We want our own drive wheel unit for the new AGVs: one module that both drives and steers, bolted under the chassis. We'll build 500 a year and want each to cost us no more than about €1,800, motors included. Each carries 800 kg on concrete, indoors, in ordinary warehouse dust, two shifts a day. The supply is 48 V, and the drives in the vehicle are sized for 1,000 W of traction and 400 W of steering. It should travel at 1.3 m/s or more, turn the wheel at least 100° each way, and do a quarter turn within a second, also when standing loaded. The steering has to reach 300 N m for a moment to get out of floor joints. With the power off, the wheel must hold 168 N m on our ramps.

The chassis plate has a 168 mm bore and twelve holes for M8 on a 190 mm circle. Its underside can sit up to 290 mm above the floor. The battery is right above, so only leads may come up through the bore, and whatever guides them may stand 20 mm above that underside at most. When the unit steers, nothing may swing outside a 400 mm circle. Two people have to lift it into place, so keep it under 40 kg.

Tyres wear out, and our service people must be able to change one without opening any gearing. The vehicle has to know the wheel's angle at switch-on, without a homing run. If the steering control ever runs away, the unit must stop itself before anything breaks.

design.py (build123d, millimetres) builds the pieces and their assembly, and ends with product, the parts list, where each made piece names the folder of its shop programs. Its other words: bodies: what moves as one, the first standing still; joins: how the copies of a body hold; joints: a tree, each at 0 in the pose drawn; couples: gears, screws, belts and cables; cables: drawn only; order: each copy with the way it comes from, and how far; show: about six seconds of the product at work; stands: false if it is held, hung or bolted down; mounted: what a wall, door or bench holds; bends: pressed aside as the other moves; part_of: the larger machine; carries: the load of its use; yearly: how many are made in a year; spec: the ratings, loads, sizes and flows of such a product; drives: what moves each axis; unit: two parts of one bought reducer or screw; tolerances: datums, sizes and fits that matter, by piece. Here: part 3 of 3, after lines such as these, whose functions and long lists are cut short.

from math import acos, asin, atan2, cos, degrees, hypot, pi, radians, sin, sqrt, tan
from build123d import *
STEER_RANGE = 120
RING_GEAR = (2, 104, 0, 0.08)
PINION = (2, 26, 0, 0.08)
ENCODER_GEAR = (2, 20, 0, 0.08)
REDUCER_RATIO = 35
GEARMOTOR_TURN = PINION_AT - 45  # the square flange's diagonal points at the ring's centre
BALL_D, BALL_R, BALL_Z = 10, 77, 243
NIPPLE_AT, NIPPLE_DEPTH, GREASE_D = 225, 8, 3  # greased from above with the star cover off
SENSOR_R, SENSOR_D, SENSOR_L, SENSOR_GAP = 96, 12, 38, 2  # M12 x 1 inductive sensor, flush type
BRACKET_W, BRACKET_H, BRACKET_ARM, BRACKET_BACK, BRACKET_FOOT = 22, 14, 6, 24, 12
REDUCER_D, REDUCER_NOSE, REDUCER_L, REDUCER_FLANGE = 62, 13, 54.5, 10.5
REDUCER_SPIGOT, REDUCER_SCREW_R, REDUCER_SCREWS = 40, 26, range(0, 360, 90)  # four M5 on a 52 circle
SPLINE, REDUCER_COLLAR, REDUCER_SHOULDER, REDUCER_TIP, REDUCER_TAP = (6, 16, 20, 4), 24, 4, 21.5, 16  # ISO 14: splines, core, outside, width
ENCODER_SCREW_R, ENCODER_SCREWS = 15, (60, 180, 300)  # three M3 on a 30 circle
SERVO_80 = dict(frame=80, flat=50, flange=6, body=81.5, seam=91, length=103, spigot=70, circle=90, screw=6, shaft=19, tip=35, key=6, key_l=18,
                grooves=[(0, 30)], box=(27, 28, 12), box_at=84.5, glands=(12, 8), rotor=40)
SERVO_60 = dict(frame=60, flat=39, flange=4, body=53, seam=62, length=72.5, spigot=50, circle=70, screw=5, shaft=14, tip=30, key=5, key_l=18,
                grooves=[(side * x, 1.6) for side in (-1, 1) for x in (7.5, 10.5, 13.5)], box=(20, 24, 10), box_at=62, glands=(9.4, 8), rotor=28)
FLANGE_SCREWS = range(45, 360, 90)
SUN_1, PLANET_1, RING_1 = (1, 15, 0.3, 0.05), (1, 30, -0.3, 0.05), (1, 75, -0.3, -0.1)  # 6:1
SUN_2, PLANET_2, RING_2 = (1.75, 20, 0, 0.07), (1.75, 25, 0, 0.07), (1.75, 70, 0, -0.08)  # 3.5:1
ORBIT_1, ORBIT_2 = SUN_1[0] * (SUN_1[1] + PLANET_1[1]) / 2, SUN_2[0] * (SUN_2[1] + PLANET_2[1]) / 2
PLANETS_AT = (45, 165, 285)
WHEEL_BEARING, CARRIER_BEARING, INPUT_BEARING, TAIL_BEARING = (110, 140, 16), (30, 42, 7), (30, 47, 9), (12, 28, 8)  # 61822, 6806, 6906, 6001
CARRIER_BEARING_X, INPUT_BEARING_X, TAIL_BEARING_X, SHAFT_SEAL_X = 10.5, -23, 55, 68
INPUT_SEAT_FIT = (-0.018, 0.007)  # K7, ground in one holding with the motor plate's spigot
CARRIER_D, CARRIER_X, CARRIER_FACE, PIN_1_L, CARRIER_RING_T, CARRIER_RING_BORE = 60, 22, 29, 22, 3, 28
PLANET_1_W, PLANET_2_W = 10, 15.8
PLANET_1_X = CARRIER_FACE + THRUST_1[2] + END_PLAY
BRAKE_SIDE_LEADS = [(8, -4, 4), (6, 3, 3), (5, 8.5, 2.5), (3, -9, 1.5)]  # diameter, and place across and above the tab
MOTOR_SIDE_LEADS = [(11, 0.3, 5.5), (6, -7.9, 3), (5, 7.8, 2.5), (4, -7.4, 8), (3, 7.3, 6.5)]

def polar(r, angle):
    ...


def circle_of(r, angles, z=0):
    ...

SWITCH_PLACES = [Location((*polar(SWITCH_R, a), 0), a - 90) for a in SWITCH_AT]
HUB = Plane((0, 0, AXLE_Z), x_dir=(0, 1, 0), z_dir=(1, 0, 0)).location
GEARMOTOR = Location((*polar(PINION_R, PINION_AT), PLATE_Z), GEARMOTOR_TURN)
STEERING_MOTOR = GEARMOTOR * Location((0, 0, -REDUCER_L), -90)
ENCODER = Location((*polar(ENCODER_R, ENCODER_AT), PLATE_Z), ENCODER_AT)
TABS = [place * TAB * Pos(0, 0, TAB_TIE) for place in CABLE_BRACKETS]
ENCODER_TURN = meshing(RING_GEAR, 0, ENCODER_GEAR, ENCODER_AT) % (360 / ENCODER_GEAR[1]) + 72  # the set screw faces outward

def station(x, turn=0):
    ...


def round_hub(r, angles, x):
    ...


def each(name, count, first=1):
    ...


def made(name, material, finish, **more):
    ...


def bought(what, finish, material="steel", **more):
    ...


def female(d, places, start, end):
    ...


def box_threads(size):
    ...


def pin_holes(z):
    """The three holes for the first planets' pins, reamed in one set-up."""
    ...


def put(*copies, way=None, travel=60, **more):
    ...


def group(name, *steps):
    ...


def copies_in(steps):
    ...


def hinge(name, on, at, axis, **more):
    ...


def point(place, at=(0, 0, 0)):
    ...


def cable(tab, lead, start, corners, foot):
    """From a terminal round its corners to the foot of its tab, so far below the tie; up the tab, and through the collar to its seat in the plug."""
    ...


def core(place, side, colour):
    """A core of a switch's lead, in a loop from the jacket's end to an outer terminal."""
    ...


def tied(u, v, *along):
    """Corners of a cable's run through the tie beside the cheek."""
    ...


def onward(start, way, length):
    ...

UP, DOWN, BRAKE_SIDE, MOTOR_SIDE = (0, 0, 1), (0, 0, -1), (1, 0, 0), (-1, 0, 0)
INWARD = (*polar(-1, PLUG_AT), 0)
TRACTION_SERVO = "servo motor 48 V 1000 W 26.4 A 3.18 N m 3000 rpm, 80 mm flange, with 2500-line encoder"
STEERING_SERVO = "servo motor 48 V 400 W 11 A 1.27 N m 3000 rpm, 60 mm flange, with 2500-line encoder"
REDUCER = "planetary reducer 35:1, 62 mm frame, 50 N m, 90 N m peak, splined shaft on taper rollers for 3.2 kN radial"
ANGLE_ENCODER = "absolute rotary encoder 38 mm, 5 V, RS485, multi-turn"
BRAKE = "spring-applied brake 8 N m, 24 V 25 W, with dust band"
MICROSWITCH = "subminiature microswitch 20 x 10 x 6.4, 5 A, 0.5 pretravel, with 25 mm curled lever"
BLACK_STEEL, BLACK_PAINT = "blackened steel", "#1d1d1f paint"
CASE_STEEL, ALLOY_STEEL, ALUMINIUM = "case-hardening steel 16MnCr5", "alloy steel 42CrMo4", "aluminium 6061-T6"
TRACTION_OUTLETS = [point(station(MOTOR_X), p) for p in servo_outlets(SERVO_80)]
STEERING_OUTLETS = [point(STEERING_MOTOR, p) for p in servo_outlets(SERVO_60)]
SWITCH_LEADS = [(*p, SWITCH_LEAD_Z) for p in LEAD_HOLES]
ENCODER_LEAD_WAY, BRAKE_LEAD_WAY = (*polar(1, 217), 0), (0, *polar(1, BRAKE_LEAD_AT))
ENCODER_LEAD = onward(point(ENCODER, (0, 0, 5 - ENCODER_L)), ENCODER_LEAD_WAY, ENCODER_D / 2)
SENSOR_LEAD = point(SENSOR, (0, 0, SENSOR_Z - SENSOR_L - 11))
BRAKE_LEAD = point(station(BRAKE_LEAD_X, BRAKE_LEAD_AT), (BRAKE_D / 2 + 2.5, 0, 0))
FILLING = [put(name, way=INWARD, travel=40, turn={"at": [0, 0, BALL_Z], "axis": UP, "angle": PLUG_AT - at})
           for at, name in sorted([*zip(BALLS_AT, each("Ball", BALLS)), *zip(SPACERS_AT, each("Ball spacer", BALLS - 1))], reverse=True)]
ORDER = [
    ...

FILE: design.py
    group("wheel", put("Output ring-1"), put("Wheel bearing inner-1", "Wheel bearing outer-1", way=BRAKE_SIDE), put("Wheel seal-1", way=BRAKE_SIDE)),
    group("input", put("Input shaft-1"), put("Input bearing inner-1", "Input bearing outer-1", way=BRAKE_SIDE, travel=150), put("Shaft circlip-1", way=BRAKE_SIDE, travel=140)),
    group("cartridge", put("Hub housing-1"), put("Carrier bearing inner-1", "Carrier bearing outer-1", way=BRAKE_SIDE), put("Carrier circlip-1", way=BRAKE_SIDE),
          put("Fixed ring gear-1", way=BRAKE_SIDE), put("Second sun-1", way=MOTOR_SIDE), put("@carrier", way=BRAKE_SIDE),
          put(*each("Second pin", 3), *each("Post dowel", 3), way=MOTOR_SIDE), put("@wheel", way=MOTOR_SIDE, travel=100), put(*each("Second thrust washer", 3), way=MOTOR_SIDE),
          *[step for k in (1, 2, 3) for step in (group(f"second planet {k}", put(f"Second planet-{k}"), put(f"Second needle bearing-{k}", way=MOTOR_SIDE)), put(f"@second planet {k}", way=MOTOR_SIDE))],
          put(*each("Second thrust washer", 3, 4), way=MOTOR_SIDE), put("Wheel bearing inner-2", "Wheel bearing outer-2", way=MOTOR_SIDE), put("Wheel seal-2", way=MOTOR_SIDE),
          put("Motor end cap-1", way=MOTOR_SIDE), put(*each("Post screw", 6), way=MOTOR_SIDE), put("@input", way=MOTOR_SIDE, travel=180), put("Input circlip-1", way=MOTOR_SIDE),
          # A sleeve presses the tail bearing by its inner ring, with the shaft stood on its own head
          put("Tail circlip-1", way=BRAKE_SIDE, travel=70), put("Tail bearing inner-1", "Tail bearing outer-1", way=BRAKE_SIDE, travel=70), put("Tail circlip-2", way=BRAKE_SIDE),
          put("@tyre", way=MOTOR_SIDE, travel=100), put(*each("Rim screw", 12), way=MOTOR_SIDE), put("Motor plate-1", way=MOTOR_SIDE), put(*each("Plate screw", 4), way=MOTOR_SIDE)),
    group("gearmotor", put("Reducer flange-1", "Reducer case-1", "Reducer input-1", "Reducer output-1"), put("Steering motor-1", "Steering stator-1", "Steering rotor-1", way=DOWN),
          put(*each("Box screw", 4), way=(*polar(1, GEARMOTOR_TURN), 0), travel=10), put(*each("Steering motor screw", 4), way=DOWN, travel=90)),
    group("home sensor", put("Sensor bracket-1"), put("Home sensor-1", way=DOWN), put("Lock nut-1", way=DOWN)),
    group("steering plate", put("Steering plate-1"), put(*each("Lead grommet", 2), way=DOWN), put("@gearmotor", way=DOWN), put(*each("Reducer screw", 4), way=UP),
          put("Steering pinion-1", way=UP), put("Pinion washer-1", way=UP), put("Pinion screw-1", way=UP),
          put("Limit switch-1", "Switch lever-1", way=UP), put("Limit switch-2", "Switch lever-2", way=UP), put(*each("Switch screw", 4), way=UP), put(*each("Switch nut", 4), way=DOWN, travel=12),
          put("Encoder-1", "Encoder shaft-1", way=DOWN), put(*each("Encoder screw", 3), way=UP), put("Encoder pinion-1", way=UP), put("Set screw-1", way=(*polar(1, ENCODER_TURN), 0), travel=12),
          put("@home sensor", way=DOWN), put(*each("Bracket screw", 2), way=DOWN)),
    group("slewing bearing", put("Outer ring-1"), put("Inner ring-1", way=UP), *FILLING, put("Closing ball-1", way=INWARD, travel=40), put("Filling plug-1", way=INWARD, travel=40), put("Plug pin-1", way=UP),
          put("Grease nipple-1", way=(*polar(-1, NIPPLE_AT), 0), travel=20), put("Slewing seal-1", way=DOWN), put("Slewing seal-2", way=UP),
          group("cam", put("Limit cam-1"), put("Cam dowel-1", way=UP)), put("@cam", way=DOWN), put(*each("Cam screw", 2), way=UP)),
    group("cover", put("Star cover-1"), put("Collar-1", way=UP), put("Collar circlip-1", way=DOWN)),
    put("Fork-1"), put("Rating plate-1", way=(0, -1, 0), travel=20), put("@cartridge", way=MOTOR_SIDE, travel=200), put(*each("Cheek screw", 8), way=BRAKE_SIDE),

    put("Brake end cap-1", way=BRAKE_SIDE, travel=80), put("Shaft seal-1", way=BRAKE_SIDE), put("Brake flange-1", way=BRAKE_SIDE), put(*each("Flange screw", 4), way=BRAKE_SIDE),
    put("Hub circlip-1", way=BRAKE_SIDE), put("Brake key-1", way=(0, 1, 0), travel=8, path=[[0, 4, 0], [40, 0, 0]]), put("Brake hub-1", way=BRAKE_SIDE), put("Hub circlip-2", way=BRAKE_SIDE),
    put("Brake disc-1", way=BRAKE_SIDE),
    put("Brake magnet-1", "Brake armature-1", "Brake coil-1", *each("Brake spring", 6), "Brake grommet-1", "Dust band-1", "Brake lid-1", way=BRAKE_SIDE),
    put(*each("Brake screw", 3), way=BRAKE_SIDE),
    put("Traction motor-1", "Traction stator-1", "Traction rotor-1", "Motor nameplate-1", way=MOTOR_SIDE), put(*each("Box screw", 4, 5), way=UP, travel=10),
    put(*each("Traction motor screw", 4), way=MOTOR_SIDE, travel=120),
    put(*each("Cable bracket", 2), way=UP), put(*each("Cable bracket screw", 4), way=UP),
    # The leads are laid in the fork's open slots now, and their plugs pass up through plate, ring and collar
    put("Ring dowel-1", way=UP), put("@steering plate", way=UP, travel=150), put("@slewing bearing", way=UP), put(*each("Ring screw", 8), way=UP),
    put("Brake side tie-1", "Motor side tie-1", in_place="tied"), put("@cover", way=UP), put(*each("Star screw", 4), way=UP),
    put("Fork tie-1", "Motor tie-1", "Bundle tie-1", in_place="tied"), put("Harness plug-1", way=UP),
]
MOVING = {
    "wheel": ["Tyre-1", "Rim-1", *each("Rim screw", 12), "Output ring-1", *each("Wheel bearing outer", 2), *each("Wheel seal", 2)],
    "carrier": ["Carrier-1", "Carrier ring-1", "Second sun-1", "Carrier bearing inner-1", *each("Carrier screw", 3), *each("First pin", 3), *each("First thrust washer", 6)],
    "input": ["Input shaft-1", "Traction rotor-1", "Input bearing inner-1", "Tail bearing inner-1", "Shaft circlip-1", "Brake key-1", "Brake hub-1", "Brake disc-1",
              *each("Tail circlip", 2), *each("Hub circlip", 2)],
    **{f"first planet {k}": [f"First planet-{k}", f"First needle bearing-{k}"] for k in (1, 2, 3)},
    **{f"second planet {k}": [f"Second planet-{k}", f"Second needle bearing-{k}"] for k in (1, 2, 3)},
    "pinion": ["Steering pinion-1", "Reducer output-1", "Pinion washer-1", "Pinion screw-1"],
    "steering rotor": ["Steering rotor-1", "Reducer input-1"],
    "encoder": ["Encoder pinion-1", "Encoder shaft-1", "Set screw-1"],
}
VEHICLE = ["Outer ring-1", "Limit cam-1", "Cam dowel-1", *each("Cam screw", 2), *each("Slewing seal", 2), "Harness plug-1", "Bundle tie-1"]

product = {
    "name": "AGV servo drive-and-steer wheel",
    "yearly": 500,
    "part_of": "automated guided vehicle",
    "stands": False,
    "mounted": ["Outer ring-1", "Harness plug-1"],
    "pieces": {
        **made("Outer ring", ALLOY_STEEL, BLACK_STEEL),
        **made("Inner ring", ALLOY_STEEL, BLACK_STEEL),
        **made("Filling plug", ALLOY_STEEL, "steel"),
        **made("Star cover", "steel DC01", "#3c3c3a paint"),
        **made("Collar", "acetal (POM)", "black plastic"),
        **made("Steering plate", "mild steel S235", BLACK_PAINT),
        **made("Limit cam", "mild steel S235", BLACK_STEEL),
        **made("Sensor bracket", ALUMINIUM, BLACK_PAINT, threads=[{"male": False, "d": SENSOR_D, "pitch": 1, "from": [0, 0, 0], "to": [0, 0, BRACKET_ARM]}]),
        **made("Steering pinion", CASE_STEEL, "steel"),
        **made("Encoder pinion", "steel C45", BLACK_STEEL),
        **made("Fork", "ductile iron", "#2a2a2c paint"),
        **made("Cable bracket", "galvanised steel DX51D", "zinc steel"),
        **made("Rating plate", "PET", "#c9dcec plastic"),
        **made("Tyre", "rubber", "#2b2a8c plastic"),  # polyurethane rubber, 93 Shore A, cast and cured on the rim
        **made("Rim", "structural steel S355", BLACK_STEEL),
        **made("Output ring", ALLOY_STEEL, BLACK_STEEL),
        **made("Hub housing", "steel C45", BLACK_STEEL),
        **made("Motor end cap", "steel C45", BLACK_STEEL),
        **made("Motor plate", ALUMINIUM, BLACK_PAINT),
        **made("Fixed ring gear", ALLOY_STEEL, "steel"),
        **made("First planet", CASE_STEEL, "steel"),
        **made("Second planet", CASE_STEEL, "steel"),
        **made("Second sun", CASE_STEEL, "steel"),
        **made("Carrier", "steel C45", "steel"),
        **made("Carrier ring", "steel C45", "steel"),
        **made("Input shaft", CASE_STEEL, "steel"),
        **made("Brake end cap", ALUMINIUM, "aluminium"),
        **made("Brake flange", "steel C45", "nickel"),
        "Traction motor": bought(TRACTION_SERVO, BLACK_PAINT, "aluminium", grams=950, threads=box_threads(SERVO_80)),
        "Traction stator": bought(TRACTION_SERVO, "copper", grams=1100),
        "Traction rotor": bought(TRACTION_SERVO, "steel", grams=750),
        "Motor nameplate": bought(TRACTION_SERVO, "#b8b8b0 plastic", "PET", grams=0.2),
        "Steering motor": bought(STEERING_SERVO, BLACK_PAINT, "aluminium", grams=520, threads=box_threads(SERVO_60)),
        "Steering stator": bought(STEERING_SERVO, "copper", grams=330),
        "Steering rotor": bought(STEERING_SERVO, "steel", grams=250),
        "Reducer flange": bought(REDUCER, BLACK_STEEL, grams=270, threads=female(5, circle_of(REDUCER_SCREW_R, REDUCER_SCREWS), 0, -10)),
        "Reducer case": bought(REDUCER, "#c4bdb0 paint", grams=620, threads=female(5, circle_of(SERVO_60["circle"] / 2, FLANGE_SCREWS), -REDUCER_L, REDUCER_FLANGE - REDUCER_L)),
        "Reducer input": bought(REDUCER, "steel", grams=100),
        "Reducer output": bought(REDUCER, "steel", grams=180, threads=female(6, [(0, 0)], REDUCER_TIP, REDUCER_TIP - REDUCER_TAP)),
        "Encoder": bought(ANGLE_ENCODER, "#2e2e2e paint", "aluminium", grams=100, threads=female(3, circle_of(ENCODER_SCREW_R, ENCODER_SCREWS), 0, -10)),
        "Encoder shaft": bought(ANGLE_ENCODER, "steel", grams=15),
        "Brake magnet": bought(BRAKE, "chrome", grams=1250),
        "Brake coil": bought(BRAKE, "copper", "copper", grams=280),
        "Brake armature": bought(BRAKE, "steel", grams=360),
        "Brake spring": bought(BRAKE, "steel", grams=3),
        "Brake grommet": bought(BRAKE, "black rubber", "rubber", grams=1),
        "Dust band": bought(BRAKE, "#2b2a30 rubber", "rubber", grams=25),
        "Brake lid": bought(BRAKE, "#d8d8dc plastic", "PP", grams=9),
        "Brake disc": bought("brake friction disc 77 x 8, hexagon 25", "#4a3f35 plastic", "bakelite", grams=75),  # resin-bonded lining
        "Brake hub": bought("brake hub, hexagon 25, bore 11 with keyway", "steel", grams=60),
        "Limit switch": bought(MICROSWITCH, "#8a8a90 plastic", "PBT-GF30", grams=2),
        "Switch lever": bought(MICROSWITCH, "steel", "stainless spring steel 301", grams=0.3, flexible=True),
        "Lead grommet": bought("push-in cable sleeve for a 3 mm lead and a 5.5 hole", "black rubber", "rubber", grams=0.3),
        "Home sensor": bought("inductive proximity sensor M12 x 1, flush mounting, 24 V, 4 mm", "nickel", "brass", grams=30,
                              threads=[{"male": True, "d": SENSOR_D, "pitch": 1, "from": [0, 0, 0], "to": [0, 0, -SENSOR_L]}]),
        "Lock nut": bought("sensor lock nut M12 x 1", "nickel", "brass", grams=4, threads=[{"male": False, "d": SENSOR_D, "pitch": 1, "from": [0, 0, 0], "to": [0, 0, 4]}]),
        "Harness plug": bought("keyed harness plugs, 70 A power and signal", "black plastic", "PA6", grams=60),  # one plug for each lead, drawn as one
        "Bundle tie": bought("cable tie 3.6 x 150", "black plastic", "PA6", grams=1, flexible=True),
        "Fork tie": bought("cable tie 3.6 x 100", "black plastic", "PA6", grams=1, flexible=True),
        "Motor tie": bought("cable tie 3.6 x 80", "black plastic", "PA6", grams=1, flexible=True),
        "Brake side tie": bought("cable tie 3.6 x 120", "black plastic", "PA6", grams=1, flexible=True),
        "Motor side tie": bought("cable tie 3.6 x 140", "black plastic", "PA6", grams=1, flexible=True),
        "Wheel bearing inner": bought("ball bearing 61822-2RS C3 110x140x16", "steel", grams=200),
        "Wheel bearing outer": bought("ball bearing 61822-2RS C3 110x140x16", "steel", grams=300),
        "Carrier bearing inner": bought("ball bearing 6806 30x42x7", "steel", grams=9),
        "Carrier bearing outer": bought("ball bearing 6806 30x42x7", "steel", grams=16),
        "Input bearing inner": bought("ball bearing 6906-2RS 30x47x9", "steel", grams=18),
        "Input bearing outer": bought("ball bearing 6906-2RS 30x47x9", "steel", grams=32),
        "Tail bearing inner": {"bought": "BEARING 6001"},
        "Tail bearing outer": {"bought": "BEARING 6001"},
        "First needle bearing": bought("needle bearing HK0810 8x12x10", "steel", grams=3),
        "Second needle bearing": bought("needle bearing HK1015 10x14x15", "steel", grams=6),
        "First thrust washer": bought("thrust washer AS0821", "steel", grams=2),
        "Second thrust washer": bought("thrust washer AS1024", "steel", grams=3),
        "First pin": bought("hardened ground bearing pin 8 h5 x 22", "steel", grams=9),
        "Second pin": bought("hardened ground bearing pin 10 h5 x 40", "steel", grams=25),
        "Wheel seal": bought("shaft seal DIN 3760 AS 115x140x12, with dust lip", "black rubber", "rubber NBR", grams=85),
        "Shaft seal": bought("shaft seal DIN 3760 AS 12x28x7, with dust lip", "black rubber", "rubber NBR", grams=6),
        "Slewing seal": bought("slewing ring seal strip for a 2 mm groove, cut to length and joined", "black rubber", "rubber NBR", grams=10),
        "Carrier circlip": bought("snap ring SB 42 for bores, without lugs", BLACK_STEEL, "spring steel", grams=3.4, flexible=True),
        "Input circlip": bought("snap ring SB 47 for bores, without lugs", BLACK_STEEL, "spring steel", grams=3.8, flexible=True),
        "Tail circlip": bought("circlip DIN 471 12x1", BLACK_STEEL, "spring steel", grams=0.5, flexible=True),
        "Shaft circlip": bought("circlip DIN 471 30x1.5", BLACK_STEEL, "spring steel", grams=3, flexible=True),
        "Hub circlip": bought("circlip DIN 471 11x1", BLACK_STEEL, "spring steel", grams=0.4, flexible=True),
        "Collar circlip": bought("circlip DIN 471 50x2", BLACK_STEEL, "spring steel", grams=10, flexible=True),
        "Brake key": bought("parallel key DIN 6885 A 4x4x14", "steel", grams=2),
        "Pinion washer": bought("washer DIN 440 M6", "zinc steel", grams=5),
        "Ball": {"bought": "BALL 10"},
        "Ball spacer": bought("slewing bearing spacer for 10 mm balls", "#e8e4c8 plastic", "PA6", grams=0.2),
        "Closing ball": bought("nylon ball 10", "#e8e4c8 plastic", "PA6", grams=0.6),
        "Grease nipple": bought("grease nipple DIN 71412 B M6, 45 degrees", "zinc steel", grams=7, threads=[{"male": True, "d": 6, "pitch": 1, "from": [0, 0, 0], "to": [0, 0, -5.5]}]),
        "Plug pin": bought("hardened dowel pin ISO 8734 4 x 24", "steel", grams=2.4),
        "Ring dowel": {"bought": "ISO2338 6x20"},
        "Cam dowel": bought("hardened dowel pin ISO 8734 6 x 20", "steel", grams=4.4),
        "Post dowel": {"bought": "ISO2338 10x24"},
        "Ring screw": {"bought": "ISO4762 M8x45", "finish": BLACK_STEEL},
        "Star screw": {"bought": "ISO7380 M5x12", "finish": BLACK_STEEL},
        "Cam screw": {"bought": "ISO10642 M4x35", "finish": "zinc steel"},
        "Reducer screw": {"bought": "ISO4762 M5x16", "finish": "zinc steel"},
        "Steering motor screw": {"bought": "ISO4762 M5x12", "finish": "zinc steel"},
        "Pinion screw": {"bought": "ISO7380 M6x16"},
        "Encoder screw": {"bought": "ISO7045 M3x16"},
        "Set screw": {"bought": "ISO4026 M3x4"},
        "Switch screw": {"bought": "ISO4762 M2x12"},
        "Switch nut": {"bought": "ISO4032 M2"},
        "Box screw": {"bought": "ISO7045 M2x5", "finish": "zinc steel"},
        "Bracket screw": {"bought": "ISO4762 M4x16", "finish": BLACK_STEEL},
        "Cable bracket screw": {"bought": "ISO7380 M4x8"},
        "Carrier screw": {"bought": "ISO7380 M4x10"},
        "Rim screw": {"bought": "ISO10642 M4x12", "finish": BLACK_STEEL},
        "Plate screw": {"bought": "ISO4762 M6x16"},
        "Post screw": {"bought": "ISO4762 M6x35"},
        "Cheek screw": {"bought": "ISO4762 M8x30"},
        "Traction motor screw": {"bought": "ISO4762 M6x16", "finish": "zinc steel"},
        "Flange screw": {"bought": "ISO4762 M6x30"},
        "Brake screw": {"bought": "ISO4762 M5x45"},
    },
    "bodies": {"vehicle": VEHICLE, "fork": [name for name in copies_in(ORDER) if not any(name in body for body in (VEHICLE, *MOVING.values()))], **MOVING},
    # Every screw goes in with medium threadlocker; the gearbox's flat joints have flange sealant, and it is greased for life
    # The outer rings of carrier and input bearing are light K7 fits, and shaft seals are moulded oversize: both are drawn at nominal size
    # The tail bearing's outer ring and the wheel bearings' inner rings slide on their seats, so that no bearing is locked against another
    "joins": [
        ["Tyre-1", "Rim-1", "overmould"], ["Rating plate-1", "Fork-1", "glue"], ["Collar circlip-1", "Collar-1", "snap"],
        *[[name, "Output ring-1", "press"] for name in (*each("Wheel bearing outer", 2), *each("Wheel seal", 2))],
        ["Fixed ring gear-1", "Hub housing-1", "press"], ["Carrier-1", "Second sun-1", "press"],
        ["Carrier bearing outer-1", "Hub housing-1", "press"], ["Carrier bearing inner-1", "Second sun-1", "press"], ["Carrier circlip-1", "Hub housing-1", "snap"],
        ["Input bearing outer-1", "Motor end cap-1", "press"], ["Input bearing inner-1", "Input shaft-1", "press"], ["Input circlip-1", "Motor end cap-1", "snap"],
        ["Tail bearing inner-1", "Input shaft-1", "press"], ["Shaft seal-1", "Brake end cap-1", "press"],
        *[[name, "Input shaft-1", "snap"] for name in ("Shaft circlip-1", *each("Tail circlip", 2), *each("Hub circlip", 2))],
        *[[name, "Carrier-1", "press"] for name in each("First pin", 3)],
        *[[name, "Hub housing-1", "press"] for name in (*each("Second pin", 3), *each("Post dowel", 3))],
        *[[f"{stage} needle bearing-{k}", f"{stage} planet-{k}", "press"] for stage in ("First", "Second") for k in (1, 2, 3)],
        *[[name, "Outer ring-1", "press"] for name in each("Slewing seal", 2)], ["Plug pin-1", "Inner ring-1", "press"], ["Ring dowel-1", "Fork-1", "press"],
        ["Cam dowel-1", "Limit cam-1", "press"], *[[name, "Steering plate-1", "press"] for name in each("Lead grommet", 2)],
        ["Brake side tie-1", "Cable bracket-1", "tie"], ["Motor side tie-1", "Cable bracket-2", "tie"],
    ],
    "joints": [
        {**hinge("steering", "vehicle", (0, 0, BALL_Z), UP, range=[-STEER_RANGE, STEER_RANGE]), "moves": "fork"},
        hinge("wheel", "fork", point(HUB), BRAKE_SIDE),
        hinge("carrier", "fork", point(station(CARRIER_BEARING_X)), BRAKE_SIDE),
        hinge("input", "fork", point(station(INPUT_BEARING_X)), BRAKE_SIDE),
        *[hinge(f"first planet {k}", "carrier", point(place), BRAKE_SIDE) for k, place in enumerate(round_hub(ORBIT_1, PLANETS_AT, PLANET_1_X + PLANET_1_W / 2), 1)],
        *[hinge(f"second planet {k}", "fork", point(place), BRAKE_SIDE) for k, place in enumerate(round_hub(ORBIT_2, PLANETS_AT, 0), 1)],
        hinge("pinion", "fork", point(GEARMOTOR), UP),
        hinge("steering rotor", "fork", point(STEERING_MOTOR), UP),
        hinge("encoder", "fork", point(ENCODER), UP),
    ],
    "couples": [
        {"follows": "pinion", "drive": "steering", "ratio": RING_GEAR[1] / PINION[1], "between": ["Steering pinion-1", "Outer ring-1"]},
        {"follows": "encoder", "drive": "steering", "ratio": RING_GEAR[1] / ENCODER_GEAR[1], "between": ["Encoder pinion-1", "Outer ring-1"]},
        {"follows": "steering rotor", "drive": "pinion", "ratio": REDUCER_RATIO, "between": ["Reducer input-1", "Reducer output-1"], "unit": True},
        *[{"follows": f"second planet {k}", "drive": "wheel", "ratio": RING_2[1] / PLANET_2[1], "between": [f"Second planet-{k}", "Output ring-1"]} for k in (1, 2, 3)],
        {"follows": "carrier", "drive": "second planet 1", "ratio": -PLANET_2[1] / SUN_2[1], "between": ["Second sun-1", "Second planet-1"]},
        *[{"follows": f"first planet {k}", "drive": "carrier", "ratio": -RING_1[1] / PLANET_1[1], "between": [f"First planet-{k}", "Fixed ring gear-1"]} for k in (1, 2, 3)],
        {"follows": "input", "drive": "first planet 1", "ratio": -(1 + RING_1[1] / SUN_1[1]) * PLANET_1[1] / RING_1[1], "between": ["Input shaft-1", "First planet-1"]},
    ],
    "bends": [[name, "Limit cam-1"] for name in each("Switch lever", 2)],
    "drives": [  # rated: after 15 and 10 % of losses; peak
        {"joint": "steering", "by": ["Steering motor-1", "Steering rotor-1"], "rated": 150, "peak": 300, "speed": 129},
        {"joint": "wheel", "by": ["Traction motor-1", "Traction rotor-1"], "rated": 60, "peak": 150, "speed": 857, "brake": True},
    ],
    # Supply, all from the vehicle through the harness plug; its two servo drives stand in its own cabinet.
    # 48 V battery, 37.4 A rated, 88 A peak, fused in the vehicle at 32 A and 16 A slow: traction drive -> traction power cable, 4 x 4 mm2, 26.4 A, 66 A peak;
    #   steering drive -> steering power cable, 4 x 1.5 mm2, 11 A, 22 A peak. The fourth core earths each motor's case.
    # 24 V, 1.2 A, fused at 2 A: the traction drive's brake output -> brake cable, 2 x 0.75 mm2, 1.05 A, with a suppressor in the drive;
    #   home sensor cable, 3 cores, and two switch cables, 2 cores, normally closed -> the steering drive's home and limit inputs.
    # 5 V, 0.5 A from the drives: two motor encoder cables and the angle encoder's cable, screened pairs -> their feedback inputs.
    # The vehicle's stop button takes torque off both drives on two channels and cuts the brake's 24 V, so that its springs apply it.
    # Each cable's cores end on terminals of their own; inside a motor, brake or sensor they are left out
    # The 500 mm of free lead that takes the twist is drawn short
    "cables": [
        cable(TABS[1], MOTOR_SIDE_LEADS[0], TRACTION_OUTLETS[0], [onward(TRACTION_OUTLETS[0], BRAKE_SIDE, 20)], 50),  # traction power
        cable(TABS[1], MOTOR_SIDE_LEADS[1], TRACTION_OUTLETS[1], [onward(TRACTION_OUTLETS[1], BRAKE_SIDE, 20)], 50),  # traction motor encoder
        cable(TABS[0], BRAKE_SIDE_LEADS[0], STEERING_OUTLETS[0], [(125, 96, 154), *tied(-3.5, 2, 21, -19)], 40.5),  # steering power
        cable(TABS[0], BRAKE_SIDE_LEADS[1], STEERING_OUTLETS[1], [(124, 108, 160.5), *tied(1.5, -4, 26, -28)], 37),  # steering motor encoder
        cable(TABS[0], BRAKE_SIDE_LEADS[2], BRAKE_LEAD, [onward(BRAKE_LEAD, BRAKE_LEAD_WAY, 13), (122, -14, 190), *tied(4.2, 2.8, 8, -20)], 42),  # brake
        cable(TABS[1], MOTOR_SIDE_LEADS[2], ENCODER_LEAD, [onward(ENCODER_LEAD, ENCODER_LEAD_WAY, 80)], 67),  # angle encoder
        cable(TABS[1], MOTOR_SIDE_LEADS[3], SENSOR_LEAD, [onward(SENSOR_LEAD, DOWN, 15), (-68, -62, 151), (-84, -22, 178)], 58),  # home sensor
        cable(TABS[0], BRAKE_SIDE_LEADS[3], SWITCH_LEADS[0], [onward(SWITCH_LEADS[0], DOWN, 19), *tied(-4, -5, 9, -12), (72, 12, 202)], 34),  # limit switch, brake side
        cable(TABS[1], MOTOR_SIDE_LEADS[4], SWITCH_LEADS[1], [onward(SWITCH_LEADS[1], DOWN, 17), (-65, 66, 195)], 57),  # limit switch, motor side
        *[core(place, side, colour) for place in SWITCH_PLACES for side, colour in ((-1, "white"), (1, "blue"))],
    ],
    "carries": [{"on": ["Tyre-1"], "newtons": 7850, "way": UP}],
    "spec": {
        "grams": 30000,
        "size": [299, None, None],
        "volts": 48,
        "watts": 1400,
        "mates": [["Outer ring-1", "PCD 190"]],
        "loads": [{"joint": "wheel", "newton_metres": 168}, {"joint": "steering", "newton_metres": 300}],
    },
    "tolerances": {"Carrier": pin_holes((CARRIER_X + CARRIER_FACE) / 2), "Carrier ring": pin_holes(CARRIER_RING_T / 2),
                   "Motor end cap": {"features": [{"at": [INPUT_BEARING[1] / 2, 0, INPUT_BEARING_X + INPUT_BEARING[2] / 2], "size": INPUT_SEAT_FIT}]}},
    "order": ORDER,
    "show": [{"move": {"wheel": 360}, "seconds": 2, "steady": True}, {"move": {"steering": 90, "wheel": 540}, "seconds": 1.5},
             {"move": {"steering": -90, "wheel": 900}, "seconds": 2}, {"move": {"steering": 0, "wheel": 1080}, "seconds": 1}],
}
